**Research lawn mower guided by RFID tags**

**Who and why**
- A university robotics group studies how a mower can find its place from passive tags along a lawn's border. It needs one small self-driving mower to carry its instruments.
- One is built. Middle price; no money for production tooling.

**Use**
- Supervised mowing in dry weather, and trials on indoor turf.
- Keeps track of its position between tags and notices obstacles ahead and at both sides.
- Reads a tag 200 mm ahead of its front.

**Must carry or connect to**
- Real-time controller, 180 x 88 x 88 mm, 1.5 kg, connectors reachable from above.
- Panel antenna for 865 to 868 MHz, 245 x 235 x 40 mm, 0.5 kg, M4 threads in its back.
- Host computer by Ethernet cable, leaving at least 450 mm above ground.

**Targets**
- At most 650 mm long, 550 mm wide and 650 mm high, with every moving part in its worst position.
- At most 16 kg.
- Cuts at least 220 mm wide, adjustable from 25 to 50 mm high without tools.
- At least 0.35 m/s; climbs 15 degrees; turns round within a 900 mm circle.
- One hour per charge at a mean draw of 185 W.

**Knocks**
- 100 N against the upper edge of the front.
- 100 N upward on the rim of the cutting gear.
- 40 N pull from a snagged host cable.

**Safety**
- A stop button, a lift, or a tilt beyond 30 degrees stops the drives, and the blade within 2 s. No restart without a deliberate action.
- A hand must not reach the running blade from the sides or from below.
- No certification is sought.

**Maker**
- A special-machine workshop with machining, sheet work, welding, polymer printing and an electronics bench. Outside firms offer casting, moulding, forging, rubber work, coating and circuit boards.

# The design

**What one mower on a lawn asks for**

I size the drive at the 16 kg limit, which is 157 N. On a 15 degree bank, gravity takes 41 N. Grass takes perhaps 24 N more, at 0.15 of the weight. On two wheels of 102 mm radius that is 65 N x 0.102 m / 2 = 3.3 N m each. For a bump I take 200 N on one drive wheel and 100 N on one front wheel. With one machine to build, no piece may need an expensive die.

**Turning beside the border**

Two driven wheels and free casters let the mower turn about the middle of its axle. Four driven wheels would scrub the turf and spoil the distance count. Car steering with a 228 mm wheelbase and 40 degrees of lock turns at a 270 mm radius, so the body sweeps far more than the 900 mm circle. Here the antenna's corner sweeps a 380 mm radius, a 760 mm circle.

A single caster on the centre line would have to clear the blade's shield, which ends 223 mm ahead of the axle. Its wheel sweeps 74 mm, so it would reach past the antenna. I use two, 352 mm apart on outriggers, and they pass the shield with about 13 mm to spare. With both wheels turned outward the mower is 500 mm wide.

**Where the antenna and battery go**

The antenna stands upright at the front, facing the border. Laid flat ahead of the shield, even with its short side lengthwise, it would end 458 mm ahead of the axle and make the mower about 660 mm long. The controller sits crosswise behind it with its connectors up. A folded 2 mm aluminium bracket ties both to the nose.

A 100 N knock near the antenna's top makes 19 N m at the deck. Even without the controller's screws, the two deck screws, 79 mm from the bracket's rear edge, see 120 N each.

The 1.35 kg battery hangs behind the axle. Its moment of 0.20 kg m offsets the antenna's 0.16 kg m and keeps weight on the driven wheels.

**Wheel drives that come out sideways**

Each wheel has a 25 W brushless motor with a 100:1 planetary reducer, giving 4 N m lasting, 8 N m peak and 40 rpm. That is 0.43 m/s. The two units lie end to end across the tub, and their Hall sensors also count distance. Three single-axis gyros add the turning rates.

The reducer's shaft can't carry the wheel, because it ends 5 mm inside the tub's outer face. A separate stainless shaft runs in two 6803 bearings in a turned aluminium housing. With 200 N at the tread, 33.5 mm outside the outer bearing and with 21.7 mm between bearings, the outer one carries 200 x 55.2 / 21.7 = 509 N. Its static rating is about 0.9 kN. The reducer drives the shaft through a key, and its own shaft carries no wheel load.

A 12 mm hexagon turns an aluminium hub of 24 mm across flats, which spreads the torque into the acetal wheel.

**Cutting height without moving the antenna**

Raising the chassis would change the antenna's height too. Instead, the blade motor stands in a cup that slides in a fixed drum. An M10 screw moves it from 20 to 60 mm of cut. The thread's 3 degree lead locks itself. The price is nearly 27 turns of the knob from end to end. At the lowest cut 42 mm of cup remains in the drum, and its 0.6 mm play can tilt the blade's tips by 1.8 mm.

The 250 mm blade turns at 3,500 rpm on a 110 W motor without gearing. Its three screws are unevenly spaced, so it fits one side up only.

**Keeping hands off the blade**

The shield is 3 mm aluminium, 9.5 mm above the blade. With 100 N at its rim, the lever to the cup's edge is 99.5 mm. A strip as wide as the 68 mm cup then sees 9,950 / (68 x 3² / 6) = 98 MPa. At 2 mm it would see 219 MPa and yield.

Fore and aft, the skirt is a comb with 4 mm slots, to let grass in and clippings out. The blade's tips pass 10 mm behind its outer face. In 9 mm slots a finger would touch them, since ISO 13857 asks for 80 mm there; at 4 mm it asks for only 2 mm. The gaps at the skirt's corners are 4.6 mm wide, which needs 10 mm, and lie 11 mm from the tips. On each flank a lip reaches up to 25 mm under the blade's tips. A closed floor would keep hands out but also the grass, so the middle stays open. Stiff bars running fore and aft, screwed on after the blade, must close it, with gaps and distance from the blade to ISO 13857; whether enough grass comes through is to be tested.

**A stop that brakes first**

The stop button, a 25 degree tilt switch and the lift switches share one loop, and the relay at its end also needs the permit of the controller's watchdog. When that relay drops, the drivers brake; the main relay drops a second later. A spring-return toggle must be pressed to start again. The blade's inertia is about 7.8e-4 kg m², so at 367 rad/s and 0.6 N m it stops in 0.5 s.

Each caster's stem drops 8 mm when lifted, and an inductive switch sees it go. The two switches are in parallel, so one caster may hang over a hollow.

**How a single machine gets made**

Tub halves, nose, outriggers, drum, cup and battery cradle are sintered nylon. That gives ribs, posts and seats without tooling; the seats that need accuracy take turned parts or are drilled. Splitting the chassis into a nose and two tub halves keeps each print to a modest chamber.

Axle housings and shafts are turned, as are the acetal wheels and swivel housings. Brackets, bridge, shield and blade are cut by laser, and folded or ground. The tyres are printed in flexible polyurethane. In rubber, the four would need two simple pressing moulds, and there is no money for tooling. The printed tyres' grip is to be tested.

Motors, reducers, drivers, bearings, switches, sensors, reader and battery are bought.

**Wires in the open**

Three drivers of one type, each with its current limit set to its motor, stand round the tub with terminals up. The blade motor's leads only rise and fall with the cup. Five infrared sensors look forward and sideways.

The host cable plugs into a coupler on a 22 mm mast. A 40 N pull at its cleat, 332 mm above the mast's socket, puts 13.3 N m on 464 mm³ of tube, or 29 MPa. Most wires lie loose on top, where students can change them. No cover protects them from rain.

**Putting it together**

The tub halves are joined first, then nose and cutting unit. Each drive is built aside, pushed through the wall, screwed on and plugged in. Casters, drivers, antenna, controller, battery and board bridge follow. Wheels, shield and blade go on last, and so come off first for service.

**Check against the brief**

- Size: met, at 564 x 500 x 558 mm, without the tail caster. That may add 86 mm to the length at most, with its wheel turned aft; to be checked once the centre of gravity is known.
- Mass: 13.5 kg estimated against 16 kg; to be weighed.
- Cut: width and height met, at 250 mm and 20 to 60 mm, by hand; whether grass still enters and clippings leave through the bars and 4 mm slots is to be tested.
- Speed and turning: met, at 0.43 m/s and 760 mm.
- Slope: torque suffices; grip and rearing are to be tested, as there is no anti-tip wheel until the tail caster is fitted.
- Running time: 25.2 V x 7.5 Ah = 189 Wh, or 1.02 h at 185 W. That leaves nothing for ageing; to be tested. At 80% of its capacity the pack lasts only 0.82 h, so a larger battery must be chosen and the cradle fitted to it. With every motor at its lasting limit it is about 0.75 h.
- Tag reading at 200 mm, position between tags and obstacle sensing: to be tested.
- Controller access: met, as the connectors face up with only loose wires over them. Host cable: met, above 520 mm.
- Knocks: the shield's 98 MPa and the mast's 29 MPa hold against typical yield points of 193 and 214 MPa; the front bracket's bending is still to be worked out, and the nylon joints are to be tested. The host cable's pull is missed in one respect: 40 N at the cleat makes 22 N m about the ground and can tip the mower forward or backward; sideways it is close to tipping. The 100 N knock near the antenna's top makes 32 N m and can tip it backward too. Tipping backward opens the lift switches; tipping forward or sideways is noticed only at 25 degrees. A tail caster, lightly sprung so that the driven wheels keep their grip in a dip, must catch the backward fall at the end of its travel, more than 32 N m / 132 N = 242 mm behind the centre of gravity even with its wheel swung forward. The host cable must part at the mast before it tips the mower, at a pull to be worked out after weighing.
- Blade stop: 0.5 s calculated against 2 s, without the tilt switch's damping delay; to be tested. Deliberate restart: met.
- Tilt: met, at 25 degrees.
- Lift: partly missed. Raising only the rear or one side is noticed only at 25 degrees, with the wheels roughly 100 to 150 mm up. The lift switches must go in series, with one more on the tail caster, and open only after a drop deeper than a lawn's usual hollows; deeper ones will then stop the mower.
- Hands: the combs' 4 mm slots keep fingers off the blade's tips. From the sides and from below the target is missed until the bars are fitted, since a hand pushed under the skirt or the lips, over 50 mm above the ground at the highest cut, can reach the blade.
- Dry use: met, but only dry use.
- Price: not costed, so a middle price isn't shown; parts and work must be added up before release. Two tyre moulds would weigh most against a single machine; the printed tyres do without them.

The model that follows doesn't yet have the bars under the blade, the tail caster, the changed lift switches, the parting cable or the larger battery. These five hold up its release.

design.py (build123d, millimetres) builds the pieces and their assembly, and ends with product, the parts list, where each made piece names the folder of its shop programs. Its other words: bodies: what moves as one, the first standing still; joins: how the copies of a body hold; joints: a tree, each at 0 in the pose drawn; stops: copies that meet at the end of a range; couples: gears, screws, belts and cables; rolls: how it runs on the floor; cables: drawn only; order: each copy with the way it comes from, and how far; show: about six seconds of the product at work; along: threaded on before the wire is fixed; yearly: how many are made in a year; spec: the ratings, loads, sizes and flows of such a product; drives: what moves each axis; tools: tool points with their payload. Part 1 of 4:

FILE: design.py
"""RFID-guided research lawn mower. The drive axle lies on x = 0, the antenna looks toward -x, and -y is the robot's left."""

import functools
import math

from build123d import *


ADD, CUT = Mode.ADD, Mode.SUBTRACT
ON = (Align.CENTER, Align.CENTER, Align.MIN)
UP, DOWN, AFT, FORE = (0, 0, 1), (0, 0, -1), (1, 0, 0), (-1, 0, 0)
SIDES = (-1, 1)  # left, right

# Fastenings
M3_CLEAR, M4_CLEAR, M5_CLEAR, M6_CLEAR, M8_CLEAR = 3.4, 4.5, 5.5, 6.6, 9
SMALL_PILOT, LARGE_PILOT = 2.3, 3.1  # for tapping screws 2.9 and 3.9
STANDOFF_HOLE, CLINCH_HOLE, BOARD_HOLE = 4.2, 5.4, 3.2
M3_INSERT, M4_INSERT, M4_WASHER, M8_WASHER = 4, 5, 0.8, 1.6
STANDOFF_L = 8
SHEET, BOARD_T = 2, 1.6
NETWORK_JACK, MOTOR_JACK, THERMISTOR_JACK = (12, 8, 8), (13, 7, 7), (8, 5, 6)  # width, height and depth; the first is RJ45

# Tub and nose
TUB_HALF, RIM_Z, WALL = 146, 212, 4
FLOOR_Z = 75
TUB_REAR, LEAN = 98, 13  # the rear wall slopes aft on its way down
JOINT_X = -160  # the chassis is three prints, a nose and two halves of the tub
LAPS, LAP_Y, LAP_T = [(46, 90), (74, 90), (95, 172)], 8, 4  # x and z of the laps that join the halves
JOINT_T, JOINT_TOP, JOINT_IN = 5, 114, 115
JOINT_SCREWS = [(y * s, z) for y, z in ((22, 106), (80, 106), (121, 156), (121, 200)) for s in SIDES]
BAY_X, BAY_Y, NOTCH_Z, NOTCH_Y = 32, 110, 186, (-24, 104)
RIB_IN, TUCK, TUCK_Z, TUCK_END = 132, 20, 96, -46  # ahead of the wheels the lower edges are tucked in
NOSE_X, NOSE_HALF, NOSE_BOX, NOSE_Z, DECK_Z = -312, 97, 76, 96, 133
BULKHEAD_X, BULKHEAD_Z = -194, 180
SUPPLY_HOLE = (-128, 178, 9)  # y, z and diameter of the way for the controller's supply
SHELF_X, SHELF_Y, SHELF_Z = -274, 120, 117
FLANK_RIB = ((54, 70), (191, 194))  # x and z of a short rib behind each wheel
TILT_AT, TILT_D, TILT_H, TILT_FEET = (62, 66, 89), 22, 18, 32  # tilt switch

# Drive: places along the axle are measured from the centre plane
WHEEL_R, LUGS, LUG_H = 102, 17, 6
WHEEL_IN, WHEEL_W, RIM_R, FLANGE_R, FLANGE_T = 152, 50, 92, 98, 4
TYRE_STRETCH = 1.022  # tyres are printed smaller than their rims
BEAD_W, BEAD_H = 6, 1.5  # each tyre has a bead in a groove of its rim
TREAD_MID = 24  # from the tyre's inner side to the middle of its ridge
POCKETS, POCKET_AT, POCKET_SIZE, POCKET_END, POCKET_DEPTH, POCKET_BLEND, WHEEL_TURN = 5, 58, (20, 29), 16, 10, 4, 66
DISC_FACE, DISC_BACK, DISC_BOSS, DISC_BORE, DISC_WELL, SOCKET_AF, SOCKET_RELIEF = 49, 36, 20, 88, 18, 24.1, 5
GEAR_D, GEAR_L, MOTOR_L, GEAR_RATIO = 42, 55, 58, 100
GEAR_FACE, GEAR_PILOT, GEAR_PILOT_D, GEAR_PCD, GEAR_SHAFT, GEAR_SHAFT_L = 120, 2, 28, 35, 10, 21
GEAR_KEY, GEAR_KEY_SPAN, GEAR_KEYWAY, COUPLING_BORE, KEYWAY_RELIEF = 3, (4, 18), 6.4, 10.1, 4  # DIN 6885
MOTOR_SOCKET = 8  # from the motor's back
AXLE_BEARING = (17, 26, 5)  # 6803
AXLE_SEAL = (15, 24, 7)  # DIN 3760 A
AXLE_PLAY, SHAFT_FIT = 0.01, 0.005  # the outer rings slide in the housing (H7); only the inner rings are pressed (k5)
AXLE_SEATS = (2.3, 24)  # the bearings' places in the housing; they float 0.3 between its shoulder and the reducer's pilot
HOUSING_D, HOUSING_L, HOUSING_NOSE, HOUSING_PLAY = 44, 40, 28, 0.3
HOUSING_FLANGE, HOUSING_FLANGE_T, HOUSING_PCD = 68, 6, 58
HOUSING_SEAT = TUB_HALF - GEAR_FACE
SHAFT_AT, SHAFT_L, SHAFT_COLLAR, SHAFT_HEX = 122, 69, 19, 12
HUB_AF, HUB_L, HUB_AT, HEX_PLAY, WEB_T = 24, 20, 172, 0.06, 5

# Cutting unit, at its highest
BLADE_X, BLADE_Z, BLADE_D, BLADE_T, BLADE_EDGES = -88, 60, 250, 1.5, 3
BLADE_W, BLADE_EYE, EDGE_L, EDGE_STEP, EDGE_ANGLE, BLADE_PCD = 30, 30, 55, 5, 25, 32
BLADE_SCREWS = (60, 180, 290)  # unevenly spaced, so that the blade fits one side up only
BLADE_TURN = 62  # turned so, it comes off between the shield's lips
BLADE_HUB_D, BLADE_HUB_T, BLADE_BOSS, BLADE_PILOT, BLADE_HUB_L = 44, 9, 20, 16, 17
SPINDLE_D, SPINDLE_KEY, SPINDLE_KEYWAY = 10, 3, 6.4  # DIN 6885
CUTTER_D, CUTTER_L, CUTTER_PCD, CUTTER_PILOT = 50, 81, 36, 22
CUP_Z, CUP_D, CUP_H, CUP_WALL, CUP_SEAT = 74, 68, 82, 3, 8
DRUM_D, DRUM_PLAY, DRUM_SEAT, DRUM_FLANGE, DRUM_PCD = 84, 0.3, 18, 112, 101
HEIGHT_RANGE, TICK_PITCH = 40, 5  # it cuts 20 to 60 high
SCREW_D, LEAD, SCREW_AT, SCREW_TURN = 10, 1.5, 44, 120  # the height screw, M10, and its place about the blade's axis
SCREW_TIP, SCREW_RELIEF, SCREW_COLLAR, SCREW_JOURNAL, JOURNAL_HOLE = DRUM_SEAT + 1, (7.7, 3.15), (15, 3), 8, 8.25
CUP_LUG_W, CUP_LUG_T, CUP_NUT, TOWER_ROOF, TOWER_TOP = 20, 14, (11, 12), 80, 88
KNOB_D, KNOB_H, KNOB_GRIP, KNOB_HUB, KNOB_SEAT, KNOB_LOBES, CROSS_PIN = 36, 27, 11, 16, 14, 6, 3
SPRING_GAP = 0.8  # the wave washer under the knob is drawn flat; it is 1.6 high when free, and drags in this gap
SHIELD_D, SHIELD_T, SHIELD_BEND, SHIELD_EYE, SHIELD_PCD, FLAPS, FLAP_W, FLAP_H = 270, 3, 4, 49, 59, 12, 66, 19
TINES, TINE_W = 7, 6  # the flaps fore and aft are combs, with 4 mm slots that keep fingers out
LIPPED, LIP_W = (3, 4, 8, 9), 35  # on each flank two whole flaps carry a lip that reaches under the blade's tips

# Casters
SWIVEL_X, SWIVEL_Y, CASTER_YAW = -228, 176, -12
CASTER_R, CASTER_W, CASTER_HUB_R, TRAIL = 44, 44, 39, 29
CASTER_BEARING, CASTER_FIT = (8, 22, 7), 0.09  # 608, and its interference in the hub
CASTER_DISH = (35, 3)  # radius and depth of the hub's hollow side
BUSH_D, BUSH_L, BUSH_FLANGE, BUSH_T, BUSH_PLAY, DROP = 10, 7.5, 15, 1, 0.06, 8  # a lifted stem drops in its flanged bushes
LIFT_W, LIFT_L, LIFT_HOLES, LIFT_GAP, LIFT_TURN, LIFT_WAY = 8, 30, (14, 24), 0.7, -52, (130, 7)  # lift switch; y and diameter of its lead's hole
PIN_COLLAR, PIN_COLLAR_L, PIN_SPAN, PIN_END, CLIP_GROOVE, CLIP_T = 12, 15, 31, 2.5, 6, 0.7
END_PLAY = 0.2
ARM_T, ARM_W, ARM_Y, ARM_Z, ARM_EYE = 4, 28, 24, 93, 13
OUTRIGGER_Z, OUTRIGGER_R = 135, 29
OUTRIGGER_BEADS = [(-38, -28), (-57, -75)], [(25, 7), (46, -11), (69, -24)]  # along the front and the rear edge
OUTRIGGER_BOLTS = [(-209, 107), (-264, 109)]
SWIVEL_D, SWIVEL_L, SWIVEL_FLANGE, SWIVEL_FLANGE_T, SWIVEL_PCD = 27, PIN_SPAN - BUSH_T, 43, 4, 35.5
CAP_T, DOME_D, DOME_H = 3, 26, 12

# Front bracket, controller and antenna
BRACKET_X, BRACKET_END, BRACKET_HALF, BRACKET_TOP = -318, -216, 95, 217
EAR_W, EAR_Z, EAR_GAP = 35, 10, 0.1  # ears of the sides, behind the front
BRACKET_FEET = [(-295, s * 70) for s in SIDES]  # its own screws into the deck
BRACKET_SLIT = (2, 27)  # width and depth, above the side screw
LEAD_HOLE, LEAD_BORE = (20, 50, 15), 11  # for the middle sensor's lead; a collar of the deck lines it
CONTROL_X, CONTROL_W, CONTROL_Y = -241, 88, (-93, -66, -12, 87)  # end of the fins, of the face, of the slots; far end
CONTROL_FEET = [(CONTROL_X + x, y) for x in (-30, 12) for y in (-62, 62)]
CONTROL_SIDE_SCREW, MODULE_PITCH, MODULE_H = (-239, 183), 23, 66
ANTENNA_X, ANTENNA_Z, ANTENNA_W, ANTENNA_H, RADOME_D = -324, 216, 245, 235, 37
RADOME_WALL, RADOME_LIP, RADOME_TAPER, FLUTES, FLUTE_PITCH = 3, 3, 1.5, 7, 28
BACK_T, BACK_RIB, FEED_AT = 3, 3, (-18, 18)
ANTENNA_TAP_L = 11  # the antenna is bought tuned and sealed, with M4 threads in its back
ANTENNA_SCREWS = [(x * 70, y) for x in SIDES for y in (-62, -12)]
PLATE_SCREWS = [(x * 42, 94) for x in SIDES]
READER_PLATE, READER_PLATE_AT = (106, 100), 56
READER_SIZE, READER_AT, READER_HOLES = (90, 62), (5, 43), (78, 50)
SERIAL_SCREWS = 25  # DE-9

# Bridge, side angles and sensors
BRIDGE_X, BRIDGE_TONGUE, BRIDGE_DROP, BRIDGE_HALF = (-38, 38), (-70, -76, -16), 26, 141.8
BRIDGE_SCREWS, BRIDGE_SCREW_Z = (-22, 15), 196
ANGLE_X, ANGLE_IN, ANGLE_Z = (-195, -112), 91, (143, 217)
ANGLE_SCREWS = [(-181, 164), (-125, 182)]
SENSOR, SENSOR_HOLES, SIDE_SENSOR = (35, 24, 11), 28, (-131, 148)
FRONT_SENSOR_X, MIDDLE_SENSOR_Z = -253, 82
GYRO_BASE_Z, GYRO_BASE_T = 227, 8
GYRO_LEGS = [(x, y) for x in (-26, 22) for y in (0, 34)]
DRIVER, DRIVER_FEET, DRIVER_Z, DRIVER_VENTS, VENT_PITCH = (84, 26, 58), 94, 116, 15, 5
DRIVERS = [(-78, -102, 0), (-106, 106, 180), (-155, 10, 90)]  # left wheel, right wheel, blade: x, y, turn
RELAY_AT, RELAY_SIZE, RELAY_HOLES = (-48, 84, 168), (24, 76), 68
RELAY_POLES, RELAY_ROWS = (-6, -2, 2, 6), (24, -26)  # a row of clamps for supply and inputs, and one for the contacts

# Boards: the middle of the underside, the size, and the screws from the middle
BOARDS = {
    "switch": ((-4, -110, 218), (64, 70), [(-16, -21), (18, -21), (-16, 30), (26, 30)]),
    "signal": ((-18, -44, 218), (104, 58), [(-45, -24), (45, -24), (-45, 20), (45, 12)]),
    "gyro": ((-1, 12, 235), (84, 66), [(-37, -28), (37, -28), (-37, 28), (14, 28)]),
    "converter": ((-2, 103, 218), (54, 90), [(-21, -34), (21, -34), (-21, 28), (21, 28)]),
    "sensor": ((-150, -119, 223), (70, 34), [(-20, -12), (30, 12), (-20, 12), (30, -12)]),
    "power": ((50, -67, 187), (92, 84), [(1, -37), (41, -37), (41, 37), (-20, 37), (-20, -27)]),
}
# Screw terminals: place from the board's middle, the way that the mouths face (degrees), poles, pitch
TERMINALS = {
    "switch": {"J1": (26, 12, 0, 2, 2.54), "J2": (26, -10, 0, 2, 2.54), "J3": (-26, 12, 180, 2, 2.54), "J4": (-26, -12, 180, 2, 2.54)},
    "signal": {"J1": (45, -11, 0, 2, 2.54), "J2": (-44, -12, 180, 3, 2.54)},
    "gyro": {"J1": (31, 25, 90, 2, 5.08), "J2": (35, -17, 0, 2, 5.08), "J3": (-29, 0, 180, 4, 5.08)},
    "converter": {"J1": (1, 39, 90, 2, 2.54), "J2": (5, -28, 270, 2, 2.54)},
    "sensor": {"J1": (-28, 0, 180, 7, 2.54), "J2": (28, 0, 0, 5, 2.54)},
    "power": {"J1": (18, 35, 90, 2, 5.08), "J2": (-38, 20, 180, 6, 5.08), "J3": (-2, -16, 0, 2, 2.54), "J4": (29, -27, 270, 2, 2.54), "J5": (-2, -26, 0, 2, 2.54),
              "J6": (-40, -28, 180, 8, 2.54), "J7": (-40, -8, 180, 5, 2.54)},
}
# Parts that are soldered to them: pins from the part's middle, then places from the board's middle
ROCKER_PINS, TOGGLE_PINS = [(-3.5, 0), (3.5, 0)], [(-4.7, 0), (0, 0), (4.7, 0)]
# JTD15 from above, pins 1 to 6: +Vin, -Vin, +Vout, trim, -Vout, on/off
READER_CONVERTER_PINS = [(-2.54, 10.16), (2.54, 10.16), (-10.16, -10.16), (0, -10.16), (10.16, -10.16), (10.16, 10.16)]
# NCS1, pins 1, 2, 3, 6 and 7: -Vin, +Vin, control, +Vout, -Vout
GYRO_CONVERTER_PINS = [(0, -8.89), (0, -6.35), (0, -3.81), (0, 3.81), (0, 6.35)]
GYRO_PINS = [(-11, y * 2.54) for y in range(-2, 3)]
PIN_D, PIN_HOLE = 0.9, 1.2
ROCKERS, TOGGLES = [(6, 19), (6, 2)], [(3, -13), (3, -24)]
GYRO_AT, GYRO_CONVERTER_AT, GYRO_TOGGLE_AT, READER_CONVERTER_AT = (-3, 2), (28, 3), (17, -19), (0, 10)

# Rear: heights are measured along the sloping wall from its top
BATTERY, BATTERY_Y, BATTERY_TOP = (65, 151, 94), 50, -28
BATTERY_PLAY = 0.5
BATTERY_POLES, BATTERY_LID, BATTERY_RIDGE, THERMISTOR_AT, CHARGE_AT = [(14, 46), (50, 48)], 12, ((21, 43), (40, 70)), (22, -10), (57, -21)
POLE_D = (4, 5)  # minus and plus differ, so that the boots can't be swapped
CRADLE_T, CRADLE_FOOT, CRADLE_SCREWS, CRADLE_SCREW_Z = 4, 17, (-10, 50, 110), -132
BAR_D, BAR_SEAT, BAR_AT, BAR_END = 10, 10.1, (71.5, -112), -108
POD_Y, POD_W, POD_L, POD_TOP, POD_H, POD_WALL = -129, 58, 70, -4, 100, 3
POD_SCREWS, POD_SCREW_Y, POD_LEAD_Z = (-14, -35), -123, -46
STOP_Z, STOP_D, STOP_THREAD, STOP_PANEL = -46, 16, 16, 10
MAST_AT, MAST_D, MAST_WALL, MAST_FOOT = (69, 128), 22, 1.5, 154
MAST_TOP, COUPLER, HEAD_WALL, CLEAT_H, TETHER_D = 520, (34, 17, 16), 3, 16, 6
SOCKET_L, SOCKET_TOP, SOCKET_SCREWS, TIE_BASE = 44, 216, [(MAST_AT[0] + s * 16, z) for z in (199, 165) for s in SIDES], 20
FIN_AT, FIN_L, FIN_H, FIN_FOOT, FIN_SCREWS = (-10, 18, -10), 36, 56, 24, [(15, -28), (15, -46)]
STRAP_W, STRAP_T, STRAP_POST, STRAP_SKEW = 15, 1, (42, 91, 205), -21
COVER, COVER_T = [(30, -6), (50, -6), (90, -46), (112, -92), (112, -146), (54, -146), (54, -142), (96, -118), (96, -103), (30, -78)], 0.5
STRIP_PITCH, STRIP_W, STRIP_H, CONNECTOR = 8, 16.5, 13, (9, 14, 6)  # loose terminal strips and a connector that hang in the wires


# ---- Helpers


def at(point, way=UP, x=None):
    """A place whose z points that way."""
    return Location(Plane(point, x_dir=x, z_dir=way))


def block(x, y, z, mode=ADD):
    """A box between two values on each axis."""
    with Locations(tuple(sum(span) / 2 for span in (x, y, z))):
        Box(*(abs(b - a) for a, b in (x, y, z)), mode=mode)


def rods(points, way, d, length, mode=ADD):
    """Cylinders that start at the points and run that way."""
    with Locations(*[at(p, way) for p in points]):
        Cylinder(d / 2, length, align=ON, mode=mode)


def holes(points, way, d, length):
    rods(points, way, d, length, CUT)


def outline(points, plane=Plane.XY, radius=0):
    """A polygon on a plane, with its corners rounded."""
    with BuildSketch(plane) as sketch:
        Polygon(*points, align=None)
        if radius:
            fillet(sketch.vertices(), radius)
    return sketch.sketch


def spin(profile, mode=ADD):
    """Revolves (radius, z) points about z."""
    revolve(outline(profile, Plane.XZ), Axis.Z, mode=mode)


def folded(points, t, plane, inner=None):
    """The section of a sheet whose middle runs through the points; the inner radius is one thickness unless it is given."""
    with BuildSketch(plane) as sketch:
        with BuildLine():
            FilletPolyline(*points, radius=(inner or t) + t / 2)
        trace(line_width=t)
    return sketch.sketch


def plug_nose(w, h, depth):
    """What a plug puts into its socket, below z = 0; the latch on one side also keys it."""
    block((-w / 2, w / 2), (-h / 2, h / 2), (-depth, 0))
    extrude(outline([(h / 2, 1 - depth), (h / 2 + 0.6, -3), (h / 2, -3)], Plane.YZ), 3, both=True)


def jacks(places, w, h, depth):
    """Sockets for such plugs, each with the ledge that catches the latch."""
    with Locations(*places):
        block((-w / 2 - 0.1, w / 2 + 0.1), (-h / 2 - 0.1, h / 2 + 0.1), (-depth, 0), CUT)
        block((-3.2, 3.2), (0, h / 2 + 1), (-depth, -2.9), CUT)


def ring(pcd, count, z=0, start=45):
    return [(pcd / 2 * math.cos(a), pcd / 2 * math.sin(a), z) for a in (math.radians(start + k * 360 / count) for k in range(count))]


def level(points, z):
    return [(x, y, z) for x, y in points]


def grid(w, h, x=0, y=0):
    return [(x + i * w / 2, y + j * h / 2) for i in SIDES for j in SIDES]


def spot(place, x, y, z):
    """A point of a placed piece, in the robot's frame."""
    return tuple(round(v, 3) for v in (place * Pos(x, y, z)).position)


def heading(place, x, y, z):
    return tuple(round(v, 4) for v in (place * Pos(x, y, z)).position - place.position)


def board_screws(name, z=0):
    (x, y, base), _, screws = BOARDS[name]
    return [(x + u, y + v, base + z) for u, v in screws]


def rear_x(z):
    return TUB_REAR + (RIM_Z - z) * math.tan(math.radians(LEAN))


# ---- Frames of the assemblies

REAR = Location((TUB_REAR, 0, RIM_Z), (0, -LEAN, 0))  # x leaves the rear wall, z runs up it
REAR_OUT, REAR_IN = heading(REAR, 1, 0, 0), heading(REAR, -1, 0, 0)
AXLES = [at((0, 0, WHEEL_R), (0, s, 0), (-s, 0, 0)) for s in SIDES]
CASTERS = [Location((SWIVEL_X, s * SWIVEL_Y, 0), (0, 0, CASTER_YAW)) for s in SIDES]
CASTER_AXLES = [c * at((-TRAIL, -ARM_Y, CASTER_R), (0, 1, 0), AFT) for c in CASTERS]
CUTTER = Pos(BLADE_X, 0, CUP_Z)
TOWER = Rot(0, 0, SCREW_TURN) * Pos(SCREW_AT, 0, 0)  # the height screw's axis in the cutting unit
DRUM_SCREWS = ring(DRUM_PCD, 4, DRUM_SEAT, SCREW_TURN + 45)
LIFT_Z = ARM_Z + PIN_COLLAR_L - LIFT_W / 2
LIFT_FACE = PIN_COLLAR / 2 + LIFT_GAP
TILT_SCREWS = [(TILT_AT[0], TILT_AT[1] + s * TILT_FEET / 2, TILT_AT[2]) for s in SIDES]
MOTOR_PORT = at((0, GEAR_D / 2, MOTOR_SOCKET), (0, 1, 0), FORE)
COUPLER_PORTS = [at((s * COUPLER[0] / 2, 0, COUPLER[2] / 2), (s, 0, 0), (0, s, 0)) for s in SIDES]
ANTENNA = at((ANTENNA_X, 0, ANTENNA_Z), FORE, (0, -1, 0))  # z looks ahead, y up
FIN = REAR * Pos(*FIN_AT)
BAY = REAR * Pos(0, BATTERY_Y, BATTERY_TOP - BATTERY[2])
POD = REAR * Pos(0, POD_Y, 0)
CONTROL = Pos(CONTROL_X, 0, DECK_Z + SHEET)
DRIVER_PLACES = [Location((x, y, DRIVER_Z), (0, 0, turn)) for x, y, turn in DRIVERS]
DRIVER_SCREWS = [spot(p, s * DRIVER_FEET / 2, 0, 0) for p in DRIVER_PLACES for s in SIDES]
RELAY_SCREWS = [(RELAY_AT[0], RELAY_AT[1] + s * RELAY_HOLES / 2, RELAY_AT[2]) for s in SIDES]
STRAP_END = (BATTERY[0], BATTERY_TOP - BATTERY[2] - 10)


def strap_y(x):
    return STRAP_POST[1] + (x - STRAP_POST[0]) * math.tan(math.radians(STRAP_SKEW))


STRAP_END_Y = round(strap_y(spot(REAR, STRAP_END[0], 0, STRAP_END[1])[0]), 1)


# ---- Chassis


@functools.cache
def whole_tub():
    inner, floor, front = TUB_HALF - WALL, FLOOR_Z + WALL, JOINT_X + JOINT_T
    skin, fin = (depth / math.cos(math.radians(LEAN)) for depth in (WALL, -FIN_AT[0]))
    with BuildPart() as tub:
        extrude(outline([(JOINT_X, FLOOR_Z), (rear_x(FLOOR_Z), FLOOR_Z), (TUB_REAR, RIM_Z), (JOINT_X, RIM_Z)], Plane.XZ), TUB_HALF, both=True)
        fillet([e for e in tub.edges() if e.center().X > TUB_REAR + 1 and e.center().Z > floor], WALL)
        chamfer(tub.edges().filter_by(Axis.X).group_by(Axis.Z)[0], 1.5)
        room = [(front, floor), (rear_x(floor) - skin, floor), (TUB_REAR - skin, RIM_Z), (front, RIM_Z)]
        extrude(outline(room, Plane.XZ), inner, both=True, mode=CUT)
        block((JOINT_X, front), (-JOINT_IN, JOINT_IN), (JOINT_TOP, RIM_Z), CUT)
        block((TUB_REAR - 2 * WALL, rear_x(FLOOR_Z)), NOTCH_Y, (NOTCH_Z, RIM_Z), CUT)
        bay = [(BAY_X, floor), (rear_x(floor) - 1, floor), (rear_x(RIM_Z - 4) - 1, RIM_Z - 4), (BAY_X, RIM_Z - 4)]
        for s in SIDES:
            extrude(outline(bay, Plane.XZ.offset(-s * (BAY_Y + WALL / 2))), WALL / 2, both=True)
            for x in ((front, SIDE_SENSOR[0] - 9), (SIDE_SENSOR[0], SIDE_SENSOR[0] + 19)):  # ribs for the angle and sensor screws
                block(x, (s * RIB_IN, s * inner), (floor, BRIDGE_SCREW_Z - 6))
            block(FLANK_RIB[0], (s * inner, s * (TUB_HALF + 1.5)), FLANK_RIB[1])
            block((-28, 28), (s * RIB_IN, s * inner), (floor, WHEEL_R + 29))  # seat of the drive
            tuck = [(s * (TUB_HALF - TUCK), FLOOR_Z), (s * TUB_HALF, FLOOR_Z), (s * TUB_HALF, TUCK_Z)]
            fill = [(s * (TUB_HALF - TUCK - 4), floor - 1), (s * (inner + 1), floor - 1), (s * (inner + 1), TUCK_Z + 3)]
            extrude(outline(fill, Plane.YZ.offset(front)), TUCK_END + WALL - front, dir=AFT)
            extrude(outline(tuck, Plane.YZ.offset(JOINT_X)), TUCK_END - JOINT_X, dir=AFT, mode=CUT)
        # seat of the drum and floor ribs
        rods([(BLADE_X, 0, floor)], UP, DRUM_FLANGE, CUP_Z + DRUM_SEAT - floor)
        for s in SIDES:
            block((BLADE_X - 2, BLADE_X + 2), (s * DRUM_D / 2, s * (TUB_HALF - TUCK)), (floor, floor + 10))
            block((front, BAY_X), (s * 70 - 2, s * 70 + 2), (floor, floor + 3))
        block((BAY_X, BAY_X + WALL), (-BAY_Y, BAY_Y), (floor, floor + 24))
        # posts for drivers, relay module, power board, tilt switch and strap
        for points, foot, top in ((DRIVER_SCREWS, 18, 16), (RELAY_SCREWS, 15, 9), (board_screws("power"), 14, 8), (TILT_SCREWS, 10, 9), ([STRAP_POST], 14, 12)):
            with Locations(*[(x, y, floor) for x, y, _ in points]):
                Cone(foot / 2, top / 2, points[0][2] - floor, align=ON)
        block((JOINT_X - 10, JOINT_X), (-TUB_HALF, TUB_HALF), (FLOOR_Z, RIM_Z), CUT)
        for x, y, z in board_screws("power"):
            reach = (y, -BAY_Y) if y < -BAY_Y / 2 else (y, y - 16)
            block((x - 1, x + 1), reach, (floor, z - 5))
        block((STRAP_POST[0] - 2, STRAP_POST[0] + 2), (STRAP_POST[1], BAY_Y), (floor, STRAP_POST[2] - 5))
        rib = [(rear_x(z) - depth, z) for z, depth in ((floor, 1), (NOTCH_Z, 1), (NOTCH_Z, fin), (floor, fin))]
        extrude(outline(rib, Plane.XZ.offset(-FIN_AT[1] - FIN_SCREWS[0][0])), 6, both=True)
        for y in CRADLE_SCREWS:
            block((rear_x(floor) - 20, rear_x(floor) - 6), (y - 6, y + 6), (floor, floor + 13))
            block((rear_x(floor) - 7, rear_x(floor + 13) - 1), (y - 6, y + 6), (floor, floor + 13))
        holes([(BLADE_X, 0, FLOOR_Z)], UP, DRUM_D + 2 * DRUM_PLAY, DRUM_SEAT)
        holes([spot(CUTTER, *p) for p in DRUM_SCREWS], DOWN, LARGE_PILOT, 13)
        holes(DRIVER_SCREWS, DOWN, LARGE_PILOT, 14)
        holes([STRAP_POST], DOWN, M4_INSERT, 10)
        holes(RELAY_SCREWS + TILT_SCREWS + board_screws("power"), DOWN, SMALL_PILOT, 10)
        holes([(JOINT_X, y, z) for y, z in JOINT_SCREWS], AFT, M4_CLEAR, JOINT_T)
        for s, axle in zip(SIDES, AXLES):
            inward = (0, -s, 0)
            holes([spot(axle, 0, 0, TUB_HALF)], inward, HOUSING_D + HOUSING_PLAY, TUB_HALF)
            holes([spot(axle, *p) for p in ring(HOUSING_PCD, 4, TUB_HALF)], inward, M4_INSERT, 10)
            holes([(x, s * TUB_HALF, BRIDGE_SCREW_Z) for x in BRIDGE_SCREWS], inward, M4_CLEAR, WALL)
            holes([(ANGLE_SCREWS[1][0], s * TUB_HALF, ANGLE_SCREWS[1][1])], inward, LARGE_PILOT, TUB_HALF - RIB_IN)
            holes([(SIDE_SENSOR[0] + k * SENSOR_HOLES / 2, s * TUB_HALF, SIDE_SENSOR[1]) for k in SIDES], inward, SMALL_PILOT, 11)
        holes([spot(REAR, 0, y, CRADLE_SCREW_Z) for y in CRADLE_SCREWS], REAR_IN, LARGE_PILOT, 14)
        holes([spot(REAR, 1, POD_SCREW_Y, z) for z in POD_SCREWS], REAR_IN, M4_CLEAR, WALL + 2)
        holes([spot(REAR, 1, POD_Y, POD_LEAD_Z)], REAR_IN, 9, WALL + 2)
        holes([spot(FIN, -1, y, z) for y, z in FIN_SCREWS], REAR_OUT, M3_INSERT, 8.5)
        holes([(x, BAY_Y, z) for x, z in SOCKET_SCREWS], (0, 1, 0), M4_CLEAR, WALL)
        block((72, 86), (-BAY_Y, -BAY_Y - WALL), (RIM_Z - 14, RIM_Z), CUT)  # way for the stop switch's leads
    return tub.part


def tub_half(side):
    """The left half's laps are screwed down on the right half's bosses."""
    with BuildPart() as half:
        add(whole_tub())
        block((JOINT_X, rear_x(0)), (0, -side * WHEEL_IN), (0, RIM_Z), CUT)
        for x, z in LAPS:
            span, screw = (x - 7, x + 7 if z < WHEEL_R else rear_x(z + LAP_T) - 1), [(x, LAP_Y, z)]
            block(span, (0, side * (LAP_Y + 7)), (z - 13, z))
            if side < 0:
                block((span[0], min(span[1], rear_x(z + LAP_T) - WALL - 0.5)), (-LAP_Y - 7, LAP_Y + 7), (z, z + LAP_T))
                holes(screw, UP, M4_CLEAR, LAP_T)
            else:
                holes(screw, DOWN, LARGE_PILOT, 11)
    return half.part


def make_left_tub():
    return tub_half(-1)


def make_right_tub():
    return tub_half(1)


def make_nose():
    inner, back = TUB_HALF - WALL, BULKHEAD_X + WALL
    with BuildPart() as nose:
        block((BULKHEAD_X, JOINT_X), (-TUB_HALF, TUB_HALF), (NOSE_Z, RIM_Z))
        fillet(nose.edges().filter_by(Axis.Z).group_by(Axis.X)[0], WALL)
        block((back, JOINT_X - JOINT_T), (-inner, inner), (NOSE_Z + 3, RIM_Z), CUT)
        block((back, JOINT_X), (-JOINT_IN, JOINT_IN), (JOINT_TOP, RIM_Z), CUT)
        block((BULKHEAD_X, back), (-ANGLE_IN, ANGLE_IN), (BULKHEAD_Z, RIM_Z), CUT)
        rods([(JOINT_X, y, z) for y, z in JOINT_SCREWS], FORE, 10, 15)
        # deck, open and ribbed below, with a shelf for each outrigger
        block((NOSE_X, BULKHEAD_X), (-NOSE_HALF, NOSE_HALF), (DECK_Z - WALL, DECK_Z))
        block((NOSE_X, BULKHEAD_X), (-NOSE_BOX, NOSE_BOX), (NOSE_Z, DECK_Z))
        for y in ((-NOSE_BOX + 3, -27), (-24, 24), (27, NOSE_BOX - 3)):
            for x in ((NOSE_X + 3, -250), (-247, BULKHEAD_X)):
                block(x, y, (NOSE_Z, DECK_Z - WALL), CUT)
        block((NOSE_X, NOSE_X + 9), (-20, 20), (MIDDLE_SENSOR_Z - 7, NOSE_Z + 3))
        for s in SIDES:
            block((SHELF_X, BULKHEAD_X), (s * NOSE_BOX, s * SHELF_Y), (SHELF_Z - 10, SHELF_Z))
            block((SHELF_X, BULKHEAD_X), (s * (NOSE_HALF - 3), s * NOSE_HALF), (SHELF_Z, DECK_Z))
            block((-251, -246), (s * NOSE_BOX, s * SHELF_Y), (NOSE_Z, SHELF_Z))
            holes([(x, s * y, SHELF_Z) for x, y in OUTRIGGER_BOLTS], DOWN, M6_CLEAR, 10)
            screw = [(ANGLE_SCREWS[0][0], s * TUB_HALF, ANGLE_SCREWS[0][1])]
            rods(screw, (0, -s, 0), 10, TUB_HALF - RIB_IN)
            holes(screw, (0, -s, 0), LARGE_PILOT, TUB_HALF - RIB_IN)
            holes([(BULKHEAD_X, s * LIFT_WAY[0], LIFT_Z)], AFT, LIFT_WAY[1], WALL)
        rods(level(BRACKET_FEET, DECK_Z), DOWN, 10, 16)
        holes(level(BRACKET_FEET, DECK_Z), DOWN, LARGE_PILOT, 13)
        holes([(JOINT_X, y, z) for y, z in JOINT_SCREWS], FORE, LARGE_PILOT, 13)
        holes(level(CONTROL_FEET, DECK_Z), DOWN, M4_CLEAR, WALL)
        holes([(NOSE_X, s * SENSOR_HOLES / 2, MIDDLE_SENSOR_Z) for s in SIDES], AFT, SMALL_PILOT, 9)
        holes([(BULKHEAD_X, *SUPPLY_HOLE[:2])], AFT, SUPPLY_HOLE[2], WALL)
        collar = [(BRACKET_X + LEAD_HOLE[0], LEAD_HOLE[1], DECK_Z - WALL)]
        rods(collar, UP, LEAD_HOLE[2] - 0.8, WALL + SHEET + 1)
        holes(collar, UP, LEAD_BORE, 2 * WALL)
    return nose.part


@functools.cache
def make_right_outrigger():
    """Its origin lies on the swivel's axis, in its top face."""
    root, side, back = NOSE_HALF + 0.3 - SWIVEL_Y, TUB_HALF + 0.3 - SWIVEL_Y, BULKHEAD_X - 0.3 - SWIVEL_X
    depth, bolts = OUTRIGGER_Z - SHELF_Z, [(x - SWIVEL_X, y - SWIVEL_Y, 0) for x, y in OUTRIGGER_BOLTS]
    tip = [(OUTRIGGER_R * math.cos(a), OUTRIGGER_R * math.sin(a)) for a in map(math.radians, (42, 100, 158))]
    sensor_x, lift, pad = FRONT_SENSOR_X - SWIVEL_X, Rot(0, 0, LIFT_TURN), LIFT_Z + LIFT_W / 2 - OUTRIGGER_Z
    with BuildPart() as outrigger:
        with BuildSketch():
            with BuildLine():
                Polyline(tip[2], (-63, root), (back, root), (back, side), (74, side), (74, side + 8))
                nose = ThreePointArc(*tip)
                TangentArc(tip[0], (74, side + 8), tangent=-(nose % 0))
            make_face()
        extrude(amount=-depth)
        chamfer([e for e in outrigger.edges().group_by(Axis.Z)[-1] if e.center().Y > side + 9 or e.center().X < -40], 2)
        rods([(0, 0, -depth)], DOWN, SWIVEL_FLANGE, 15)
        for pocket in ([(-44, -48), (-27, -48), (-27, -18), (-32, -18)], [(-23, -48), (28, -48), (28, -27), (-23, -27)], [(-26, -74), (8, -74), (8, -53), (-26, -53)]):
            extrude(outline(pocket, Plane.XY.offset(-depth), 2), depth - WALL, dir=UP, mode=CUT)
        with BuildSketch():
            with BuildLine():
                Line(*OUTRIGGER_BEADS[0])
                ThreePointArc(*OUTRIGGER_BEADS[1])
            trace(line_width=2)
        extrude(amount=1, both=True)
        with Locations(lift):  # pad and window for the lift switch
            block((0, LIFT_FACE + LIFT_L), (-LIFT_W / 2, LIFT_W / 2), (pad, -WALL))
            block((0, SWIVEL_FLANGE), (-LIFT_W / 2 - 0.3, LIFT_W / 2 + 0.3), (pad - LIFT_W, pad), CUT)
        holes([spot(lift, LIFT_FACE + x, 0, pad) for x in LIFT_HOLES], UP, SMALL_PILOT, 10)
        for s in SIDES:  # posts behind the obstacle sensor
            block((sensor_x, sensor_x + 9), (s * SENSOR_HOLES / 2 - 3.5, s * SENSOR_HOLES / 2 + 3.5), (-3, SENSOR[1] - 7))
        holes([(0, 0, 0)], UP, SWIVEL_FLANGE + 0.6, SENSOR[1])
        holes([(sensor_x, s * SENSOR_HOLES / 2, SENSOR[1] / 2) for s in SIDES], AFT, SMALL_PILOT, 9)
        holes([(0, 0, 0)], DOWN, SWIVEL_D + 0.3, OUTRIGGER_Z - ARM_Z)
        holes(ring(SWIVEL_PCD, 3, start=60), DOWN, SMALL_PILOT, 11)
        holes(bolts, DOWN, M6_CLEAR, depth)
    return outrigger.part


def make_left_outrigger():
    with BuildPart() as outrigger:
        add(make_right_outrigger())
        mirror(about=Plane.XZ, mode=Mode.REPLACE)
    return outrigger.part


# ---- Drive

HOUSING_OUTSIDE = [
    (HOUSING_D / 2 - 0.8, 0), (HOUSING_D / 2, 0.8), (HOUSING_D / 2, HOUSING_SEAT), (HOUSING_FLANGE / 2 - 0.5, HOUSING_SEAT),
    (HOUSING_FLANGE / 2, HOUSING_SEAT + 0.5), (HOUSING_FLANGE / 2, HOUSING_SEAT + HOUSING_FLANGE_T - 0.5),
    (HOUSING_FLANGE / 2 - 0.5, HOUSING_SEAT + HOUSING_FLANGE_T), (HOUSING_NOSE / 2, HOUSING_SEAT + HOUSING_FLANGE_T),
    (HOUSING_NOSE / 2, HOUSING_L - 0.5), (HOUSING_NOSE / 2 - 0.5, HOUSING_L),
]
HOUSING_BORE, HOUSING_SHOULDER = AXLE_BEARING[1] + AXLE_PLAY, AXLE_SEATS[1] + AXLE_BEARING[2]
HOUSING_INSIDE = [
    (GEAR_PILOT_D / 2 + 0.4, 0), (GEAR_PILOT_D / 2, 0.4), (GEAR_PILOT_D / 2, AXLE_SEATS[0]), (HOUSING_BORE / 2 + 0.3, AXLE_SEATS[0]), (HOUSING_BORE / 2, AXLE_SEATS[0] + 0.3),
    (HOUSING_BORE / 2, HOUSING_SHOULDER), (11, HOUSING_SHOULDER),
]
SEAL_SEAT = [(11, HOUSING_L - AXLE_SEAL[2]), (AXLE_SEAL[1] / 2, HOUSING_L - AXLE_SEAL[2]), (AXLE_SEAL[1] / 2, HOUSING_L - 1), (AXLE_SEAL[1] / 2 + 0.4, HOUSING_L)]
COLLAR = [GEAR_FACE + AXLE_SEATS[0] + AXLE_BEARING[2] - SHAFT_AT, GEAR_FACE + AXLE_SEATS[1] - SHAFT_AT]
JOURNAL, JOURNAL_END, SEAL_TRACK = AXLE_BEARING[0] + SHAFT_FIT, COLLAR[1] + AXLE_BEARING[2], AXLE_SEAL[0]
SHAFT_OUTSIDE = [
    (JOURNAL / 2 - 0.5, 0), (JOURNAL / 2, 0.5), (JOURNAL / 2, COLLAR[0]), (SHAFT_COLLAR / 2, COLLAR[0]), (SHAFT_COLLAR / 2, COLLAR[1]), (JOURNAL / 2, COLLAR[1]),
    (JOURNAL / 2, JOURNAL_END), (SEAL_TRACK / 2, JOURNAL_END + 2), (SEAL_TRACK / 2, SHAFT_L - 1.5), (SEAL_TRACK / 2 - 1.5, SHAFT_L),
]
SHAFT_BORE_L, SHAFT_TAP_L, HEX_L, KEYWAY_L = 22, 17, SHAFT_AT + SHAFT_L - HUB_AT, 18.5


def tapped(z, way, d, pitch, depth):
    """A blind thread on the z axis, with the drill's run beyond it."""
    core, end = (d - pitch) / 2, depth + 2.5 * pitch
    spin([(0, z), (d / 2, z), (d / 2, z + way * depth), (core, z + way * depth), (core, z + way * end), (0, z + way * (end + 0.6 * core))], CUT)


def band(r, middle, width, depth, mode):
    """A groove or bead that reaches so far in from a radius."""
    spin([(r + dr, middle + s * width / 2) for dr, s in ((-depth, -1), (1, -1), (1, 1), (-depth, 1))], mode)


def make_axle_housing():  # the shaft slides in with both its bearings
    with BuildPart() as housing:
        spin(HOUSING_OUTSIDE + (HOUSING_INSIDE + SEAL_SEAT)[::-1])
        holes(ring(GEAR_PCD, 4, start=0), UP, M3_CLEAR, HOUSING_SEAT + HOUSING_FLANGE_T)
        holes(ring(HOUSING_PCD, 4), UP, M4_CLEAR, HOUSING_L)
    return housing.part


def make_wheel_shaft():  # the reducer's keyed shaft floats in its bore, and passes torque only
    with BuildPart() as shaft:
        spin([(0, 0), *SHAFT_OUTSIDE, (0, SHAFT_L)])
        spin([(0, 0), (COUPLING_BORE / 2, 0), (COUPLING_BORE / 2, SHAFT_BORE_L), (0, SHAFT_BORE_L + 0.3 * COUPLING_BORE)], CUT)
        block((0, GEAR_KEYWAY), (-GEAR_KEY / 2, GEAR_KEY / 2), (0, KEYWAY_L), CUT)
        holes([(0, 0, KEYWAY_L)], AFT, KEYWAY_RELIEF, SHAFT_COLLAR)
        tapped(SHAFT_L, -1, 8, 1.25, SHAFT_TAP_L)
        with BuildSketch(Plane.XY.offset(SHAFT_L)):
            Circle(SHAFT_COLLAR)
            RegularPolygon((SHAFT_HEX - HEX_PLAY) / 2, 6, major_radius=False, mode=CUT)
        extrude(amount=-HEX_L, mode=CUT)
    return shaft.part


def make_wheel_hub():
    with BuildPart() as hub:
        with BuildSketch():
            RegularPolygon(HUB_AF / 2, 6, major_radius=False)
            RegularPolygon(SHAFT_HEX / 2, 6, major_radius=False, mode=CUT)
        extrude(amount=HUB_L)
    return hub.part


DISC_OUTSIDE = [(RIM_R - 1, WHEEL_W), (RIM_R, WHEEL_W - 1), (RIM_R, FLANGE_T), (FLANGE_R, FLANGE_T), (FLANGE_R, 0)]
DISC_LIP = [(RIM_R - 7, WHEEL_W), (RIM_R - 8, DISC_FACE)]
SOCKET_SPAN = (HUB_AT - WHEEL_IN, HUB_AT + HUB_L - WHEEL_IN)
SOCKET_CORNERS = ring(SOCKET_AF / math.cos(math.pi / 6), 6, SOCKET_SPAN[0], 0)


def pocket_arcs():
    """A pocket's oval of four arcs: the radius of its long sides, and where they meet the ends."""
    half, centre = POCKET_SIZE[0], POCKET_SIZE[1] - POCKET_END
    side = (half**2 + centre**2 - POCKET_END**2) / (2 * (half - POCKET_END))
    share = side / (side - POCKET_END)
    return side, ((side - half) * (share - 1), centre * share)


def make_wheel_disc():
    """z runs outward from the inner flange. The rim is knurled under the tyre."""
    (hub, web), (side, (x, y)) = SOCKET_SPAN, pocket_arcs()
    with BuildSketch() as oval:
        with BuildLine():
            for s in SIDES:
                RadiusArc((s * x, s * y), (s * x, -s * y), side)
                RadiusArc((-s * x, s * y), (s * x, s * y), POCKET_END)
        make_face()
    with BuildPart() as disc:
        back = [(DISC_BORE, 0), (DISC_BORE, DISC_BACK), (DISC_BOSS, DISC_BACK), (DISC_BOSS, hub), (0, hub)]
        spin([(0, DISC_FACE), *DISC_LIP[::-1], *DISC_OUTSIDE, *back])
        band(RIM_R, FLANGE_T + TREAD_MID, BEAD_W, BEAD_H, CUT)
        with BuildSketch(Plane.XY.offset(DISC_FACE)):
            with PolarLocations(POCKET_AT, POCKETS):
                add(oval.sketch)
        extrude(amount=-POCKET_DEPTH, mode=CUT)
        fillet(disc.edges().filter_by_position(Axis.Z, DISC_FACE - POCKET_DEPTH - 0.1, DISC_FACE - POCKET_DEPTH + 0.1), POCKET_BLEND)
        with BuildSketch(Plane.XY.offset(hub)):
            RegularPolygon(SOCKET_AF / 2, 6, major_radius=False)
        extrude(amount=HUB_L, mode=CUT)
        holes(SOCKET_CORNERS, UP, SOCKET_RELIEF, HUB_L)
        holes([(0, 0, web)], UP, M8_CLEAR, WEB_T)
        holes([(0, 0, web + WEB_T)], UP, DISC_WELL, WHEEL_W)
    return disc.part


def make_drive_tyre():
    width, bore, base = WHEEL_W - FLANGE_T - 1, RIM_R / TYRE_STRETCH, WHEEL_R - LUG_H
    scallop = math.pi * WHEEL_R / LUGS - 1.5
    with BuildPart() as tyre:
        spin([(bore, 0), (base + 1, 0), (WHEEL_R - 0.5, 2.5), (WHEEL_R, TREAD_MID - 6), (WHEEL_R, TREAD_MID + 6), (WHEEL_R - 1, width - 3), (base + 1, width), (bore, width)])
        band(bore, TREAD_MID, BEAD_W - 0.6, BEAD_H, ADD)
        with BuildPart(mode=Mode.PRIVATE) as hollow:
            with BuildSketch(Plane.YZ.offset(base - 3)):
                Ellipse(scallop, TREAD_MID - 5)
                with Locations((0, width)):
                    Ellipse(scallop, width - TREAD_MID - 5)
            extrude(amount=2 * LUG_H)
            with Locations((0, 0, width / 2)):
                Cylinder(base, 3 * width, mode=CUT)
        with PolarLocations(0, LUGS):
            add(hollow.part, mode=CUT)
    return tyre.part


def make_wheel_motor_stator():  # z runs toward the reducer
    with BuildPart() as stator:
        r = GEAR_D / 2
        spin([(0, 0), (r - 1, 0), (r, 1), (r, MOTOR_L), (2.6, MOTOR_L), (2.6, MOTOR_L - 5), (10.5, MOTOR_L - 5), (10.5, 9), (2.6, 9), (2.6, 3), (0, 3)])
        block((-4, 4), (r - 2, r), (MOTOR_SOCKET - 6, MOTOR_SOCKET + 7))
        jacks([MOTOR_PORT], *MOTOR_JACK)
    return stator.part


def make_motor_plug():  # plugged in once the drive is through the tub's wall
    with BuildPart() as plug:
        Box(MOTOR_JACK[0] + 2, MOTOR_JACK[1] + 2, 8, align=ON)
        chamfer(plug.edges().group_by(Axis.Z)[-1], 1)
        plug_nose(*MOTOR_JACK)
    return plug.part


def make_wheel_motor_rotor():
    with BuildPart() as rotor:
        spin([(0, 3.1), (2.55, 3.1), (2.55, 12), (10, 12), (10, MOTOR_L - 8), (2.55, MOTOR_L - 8), (2.55, MOTOR_L + 1), (4, MOTOR_L + 1), (4, MOTOR_L + 10), (0, MOTOR_L + 10)])
    return rotor.part


def make_reducer_case():  # z = 0 is its flange
    r, pilot = GEAR_D / 2, GEAR_PILOT_D / 2 - 0.02
    with BuildPart() as case:
        spin([(17, -GEAR_L), (r, -GEAR_L), (r, 0), (pilot, 0), (pilot, GEAR_PILOT), (11.5, GEAR_PILOT), (11.5, 0), (GEAR_SHAFT / 2 + 0.03, 0), (GEAR_SHAFT / 2 + 0.03, -13), (17, -13)])
        holes(ring(GEAR_PCD, 4, start=0), DOWN, 3, 10)
    return case.part


def make_reducer_carrier():
    with BuildPart() as carrier:
        spin([(4.3, 0.5 - GEAR_L), (16.5, 0.5 - GEAR_L), (16.5, -13.1), (GEAR_SHAFT / 2 - 0.01, -13.1), (GEAR_SHAFT / 2 - 0.01, GEAR_SHAFT_L), (0, GEAR_SHAFT_L), (0, 10.5 - GEAR_L), (4.3, 10.5 - GEAR_L)])
        block((0, GEAR_KEYWAY - 0.2), (0.01 - GEAR_KEY / 2, GEAR_KEY / 2 - 0.01), GEAR_KEY_SPAN)
    return carrier.part


# ---- Casters

CLIP_AT = PIN_COLLAR_L + PIN_SPAN + END_PLAY
PIN_L = CLIP_AT + CLIP_T + PIN_END
PIN_OUTSIDE = [
    (PIN_COLLAR / 2 - 0.3, 0), (PIN_COLLAR / 2, 0.3), (PIN_COLLAR / 2, PIN_COLLAR_L), (CASTER_BEARING[0] / 2, PIN_COLLAR_L),
    (CASTER_BEARING[0] / 2, PIN_L - 0.5), (CASTER_BEARING[0] / 2 - 0.5, PIN_L),
]
PIN_TAP_L, CLIP_SPAN = 10.5, (CLIP_AT, CLIP_AT + CLIP_T + 0.05)
SWIVEL_WELL, BUSH_SEAT = 17, SWIVEL_L + END_PLAY - DROP - BUSH_T  # the clip drops in the well until it lands on the upper bush
SWIVEL_OUTSIDE = [
    (SWIVEL_D / 2 - 0.5, 0), (SWIVEL_D / 2, 0.5), (SWIVEL_D / 2, SWIVEL_L - SWIVEL_FLANGE_T), (SWIVEL_FLANGE / 2, SWIVEL_L - SWIVEL_FLANGE_T),
    (SWIVEL_FLANGE / 2, SWIVEL_L - 0.5), (SWIVEL_FLANGE / 2 - 0.5, SWIVEL_L),
]
CASTER_HUB_OUTSIDE = [(CASTER_HUB_R - 1, 0), (CASTER_HUB_R, 1), (CASTER_HUB_R, CASTER_W - 1), (CASTER_HUB_R - 1, CASTER_W)]
SWIVEL_INSIDE = [(BUSH_D / 2, 0), (BUSH_D / 2, BUSH_SEAT), (SWIVEL_WELL / 2, BUSH_SEAT), (SWIVEL_WELL / 2, SWIVEL_L - 0.5), (SWIVEL_WELL / 2 + 0.5, SWIVEL_L)]
HUB_BORE_R, HUB_WEB = (CASTER_BEARING[1] - CASTER_FIT) / 2, (CASTER_W - PIN_SPAN + CASTER_BEARING[2], CASTER_W - CASTER_BEARING[2])
CASTER_HUB_INSIDE = [
    (CASTER_DISH[0] + 1, 0), CASTER_DISH, (HUB_BORE_R + 0.5, CASTER_DISH[1]), (HUB_BORE_R, CASTER_DISH[1] + 0.5), (HUB_BORE_R, HUB_WEB[0]), (9, HUB_WEB[0]),
    (9, HUB_WEB[1]), (HUB_BORE_R, HUB_WEB[1]), (HUB_BORE_R, CASTER_W - 0.5), (HUB_BORE_R + 0.5, CASTER_W),
]

def make_caster_pin():  # stem and axle alike, of cold-drawn bar
    low, high = CLIP_SPAN
    with BuildPart() as pin:
        spin([(0, 0), *PIN_OUTSIDE, (0, PIN_L)])
        spin([(CLIP_GROOVE / 2, low), (PIN_COLLAR, low), (PIN_COLLAR, high), (CLIP_GROOVE / 2, high)], CUT)
        tapped(0, 1, 6, 1, PIN_TAP_L)
    return pin.part


def make_swivel_housing():
    with BuildPart() as housing:
        spin(SWIVEL_OUTSIDE + SWIVEL_INSIDE[::-1])
        holes(ring(SWIVEL_PCD, 3, SWIVEL_L, 60), DOWN, M3_CLEAR, SWIVEL_FLANGE_T)
    return housing.part


def make_swivel_bush():  # z = 0 under its flange
    bore, r = (CASTER_BEARING[0] + BUSH_PLAY) / 2, BUSH_D / 2
    with BuildPart() as bush:
        spin([(bore, BUSH_T - BUSH_L), (r - 0.4, BUSH_T - BUSH_L), (r, BUSH_T - BUSH_L + 0.8), (r, 0), (BUSH_FLANGE / 2, 0), (BUSH_FLANGE / 2, BUSH_T), (bore + 0.3, BUSH_T), (bore, BUSH_T - 0.3)])
    return bush.part


def make_lift_switch():  # its face, at x = 0, sees the stem's collar while the caster carries the robot
    with BuildPart() as switch:
        block((0, LIFT_L), (-LIFT_W / 2, LIFT_W / 2), (-LIFT_W / 2, LIFT_W / 2))
        holes([(x, 0, -LIFT_W / 2) for x in LIFT_HOLES], UP, BOARD_HOLE, LIFT_W)
    return switch.part


def make_swivel_cap():
    with BuildPart() as cap:
        Cylinder(SWIVEL_FLANGE / 2, CAP_T, align=ON)
        fillet(cap.edges().group_by(Axis.Z)[-1], 0.8)
        Cylinder(DOME_D / 2, DOME_H, align=ON)
        fillet(cap.edges().group_by(Axis.Z)[-1], 5)
        holes([(0, 0, 0)], UP, 19, DOME_H - 4)
        holes(ring(SWIVEL_PCD, 3, start=60), UP, M3_CLEAR, CAP_T)
        holes(ring(SWIVEL_PCD, 3, CAP_T, 0), DOWN, 2.5, 1)
    return cap.part


def arm_leg(top):
    """The arm's leg from the axle's eye up to the given height, about the stem."""
    with BuildSketch() as leg:
        with BuildLine():
            eye = CenterArc((-TRAIL, CASTER_R), ARM_EYE, 145, 180)
            Polyline(eye @ 1, (ARM_W / 2, ARM_Z - 14), (ARM_W / 2, top), (-ARM_W / 2, top), (-ARM_W / 2, ARM_Z - 14), eye @ 0)
        make_face()
        with Locations((-TRAIL, CASTER_R)):
            Circle(M6_CLEAR / 2, mode=CUT)
    return leg.sketch


def make_caster_arm():
    """Its origin is on the floor, under the stem."""
    mid_y, mid_z = -ARM_Y - ARM_T / 2, ARM_Z - ARM_T / 2
    with BuildPart() as arm:
        extrude(folded([(0, mid_z), (mid_y, mid_z), (mid_y, ARM_Z - 10)], ARM_T, Plane.YZ), ARM_W / 2, both=True)
        extrude(Plane.XZ.offset(-mid_y) * arm_leg(ARM_Z - 10), ARM_T / 2, both=True)
        rods([(0, 0, ARM_Z)], DOWN, ARM_W, ARM_T)
        holes([(0, 0, ARM_Z)], DOWN, M6_CLEAR, ARM_T)
    return arm.part


def make_caster_hub():
    with BuildPart() as hub:
        spin(CASTER_HUB_OUTSIDE + CASTER_HUB_INSIDE[::-1])
        band(CASTER_HUB_R, CASTER_W / 2, BEAD_W, BEAD_H, CUT)
    return hub.part


def make_caster_tyre():
    bore = CASTER_HUB_R / TYRE_STRETCH
    with BuildPart() as tyre:
        with BuildSketch(Plane.XZ) as section:
            with BuildLine():
                Polyline((CASTER_R - 2, 0), (bore, 0), (bore, CASTER_W), (CASTER_R - 2, CASTER_W))
                ThreePointArc((CASTER_R - 2, CASTER_W), (CASTER_R, CASTER_W / 2), (CASTER_R - 2, 0))
            make_face()
            fillet(section.vertices().group_by(Axis.X)[-1], 2)
        revolve(axis=Axis.Z)
        band(bore, CASTER_W / 2, BEAD_W - 0.6, BEAD_H, ADD)
    return tyre.part


# ---- Cutting unit: drum, cup and shield have their origin in the cup's underside

CUP_LUG_Z = DRUM_SEAT + HEIGHT_RANGE  # at the lowest cut the lug lands on the tub
KNOB_Z = TOWER_TOP + 2 * M8_WASHER + SPRING_GAP
SCREW_END, SCREW_NECK = KNOB_Z + KNOB_SEAT, TOWER_ROOF - SCREW_COLLAR[1]
SCREW_OUTSIDE = [
    (SCREW_D / 2 - 1, SCREW_TIP), (SCREW_D / 2, SCREW_TIP + 1), (SCREW_D / 2, SCREW_NECK), (SCREW_COLLAR[0] / 2, SCREW_NECK),
    (SCREW_COLLAR[0] / 2, TOWER_ROOF), (SCREW_JOURNAL / 2, TOWER_ROOF), (SCREW_JOURNAL / 2, SCREW_END - 0.5), (SCREW_JOURNAL / 2 - 0.5, SCREW_END),
]
THREAD_END = SCREW_NECK - SCREW_RELIEF[1]


def lug_plan(grow, z):
    """The cup's lug from above, grown by so much."""
    with BuildSketch(Plane.XY.offset(z)) as plan:
        with Locations(TOWER * Pos(-CUP_LUG_W / 2, 0)):
            SlotCenterToCenter(CUP_LUG_W, CUP_LUG_W + 2 * grow)
    return plan.sketch


def make_drum():
    """The cup slides in its bore. Its tower keeps the cup's lug from turning, and carries the height screw."""
    bore, r = CUP_D / 2 + DRUM_PLAY, DRUM_D / 2
    with BuildPart() as drum:
        spin([(0, 0), (r - 0.8, 0), (r, 0.8), (r, DRUM_SEAT), (DRUM_FLANGE / 2, DRUM_SEAT), (DRUM_FLANGE / 2, DRUM_SEAT + 4), (r, DRUM_SEAT + 4), (r, CUP_H - 3), (r - 3, CUP_H), (0, CUP_H)])
        extrude(lug_plan(WALL, DRUM_SEAT), TOWER_TOP - DRUM_SEAT, dir=UP)
        spin([(0, 0), (bore + 0.5, 0), (bore, 0.5), (bore, TOWER_TOP), (0, TOWER_TOP)], CUT)
        extrude(lug_plan(DRUM_PLAY, 0), TOWER_ROOF, dir=UP, mode=CUT)
        holes([spot(TOWER, 0, 0, 0)], UP, JOURNAL_HOLE, TOWER_TOP)
        holes(DRUM_SCREWS, UP, M4_CLEAR, 4)
        for k in range(1, HEIGHT_RANGE // TICK_PITCH + 1):  # the cup's rim reads the height on these ticks
            half, z = 3 if k % 2 else 6, CUP_H - k * TICK_PITCH
            block((-bore - 0.8, 0), (-half, half), (z - 0.5, z + 0.5), CUT)
    return drum.part


def make_cup():
    r, nut = CUP_D / 2, [spot(TOWER, 0, 0, CUP_LUG_Z + CUP_LUG_T)]
    with BuildPart() as cup:
        spin([(0, 0), (r - 0.8, 0), (r, 0.8), (r, CUP_H - 0.5), (r - 0.5, CUP_H), (0, CUP_H)])
        extrude(lug_plan(0, CUP_LUG_Z), CUP_LUG_T, dir=UP)
        holes([(0, 0, CUP_SEAT)], UP, CUP_D - 2 * CUP_WALL, CUP_H)
        holes([(0, 0, 0)], UP, CUTTER_PILOT + 0.3, CUP_SEAT)
        holes([(0, 0, 0)], UP, SHIELD_EYE, CUP_SEAT - 4)
        holes(nut, DOWN, *CUP_NUT)
        holes(nut, DOWN, SCREW_D + 0.4, CUP_LUG_T)
        with PolarLocations(0, 4, 45):  # the blade draws air past the motor through these, and rain drains
            block((SHIELD_EYE / 2 - 1, r - CUP_WALL - 0.5), (-5, 5), (2, CUP_SEAT), CUT)
        holes(ring(CUTTER_PCD, 4), UP, M4_CLEAR, CUP_SEAT)
        rods(ring(SHIELD_PCD, 4, CUP_SEAT, 0), UP, 8, 9)
        holes(ring(SHIELD_PCD, 4, start=0), UP, LARGE_PILOT, 14)
    return cup.part


def make_height_screw():  # its 3 degree lead locks itself
    with BuildPart() as screw:
        spin([(0, SCREW_TIP), *SCREW_OUTSIDE, (0, SCREW_END)])
        spin([(SCREW_RELIEF[0] / 2, THREAD_END), (SCREW_D, THREAD_END), (SCREW_D, SCREW_NECK), (SCREW_RELIEF[0] / 2, SCREW_NECK)], CUT)
        holes([(-SCREW_D, 0, KNOB_Z + KNOB_SEAT / 2)], AFT, CROSS_PIN, 2 * SCREW_D)
    return screw.part
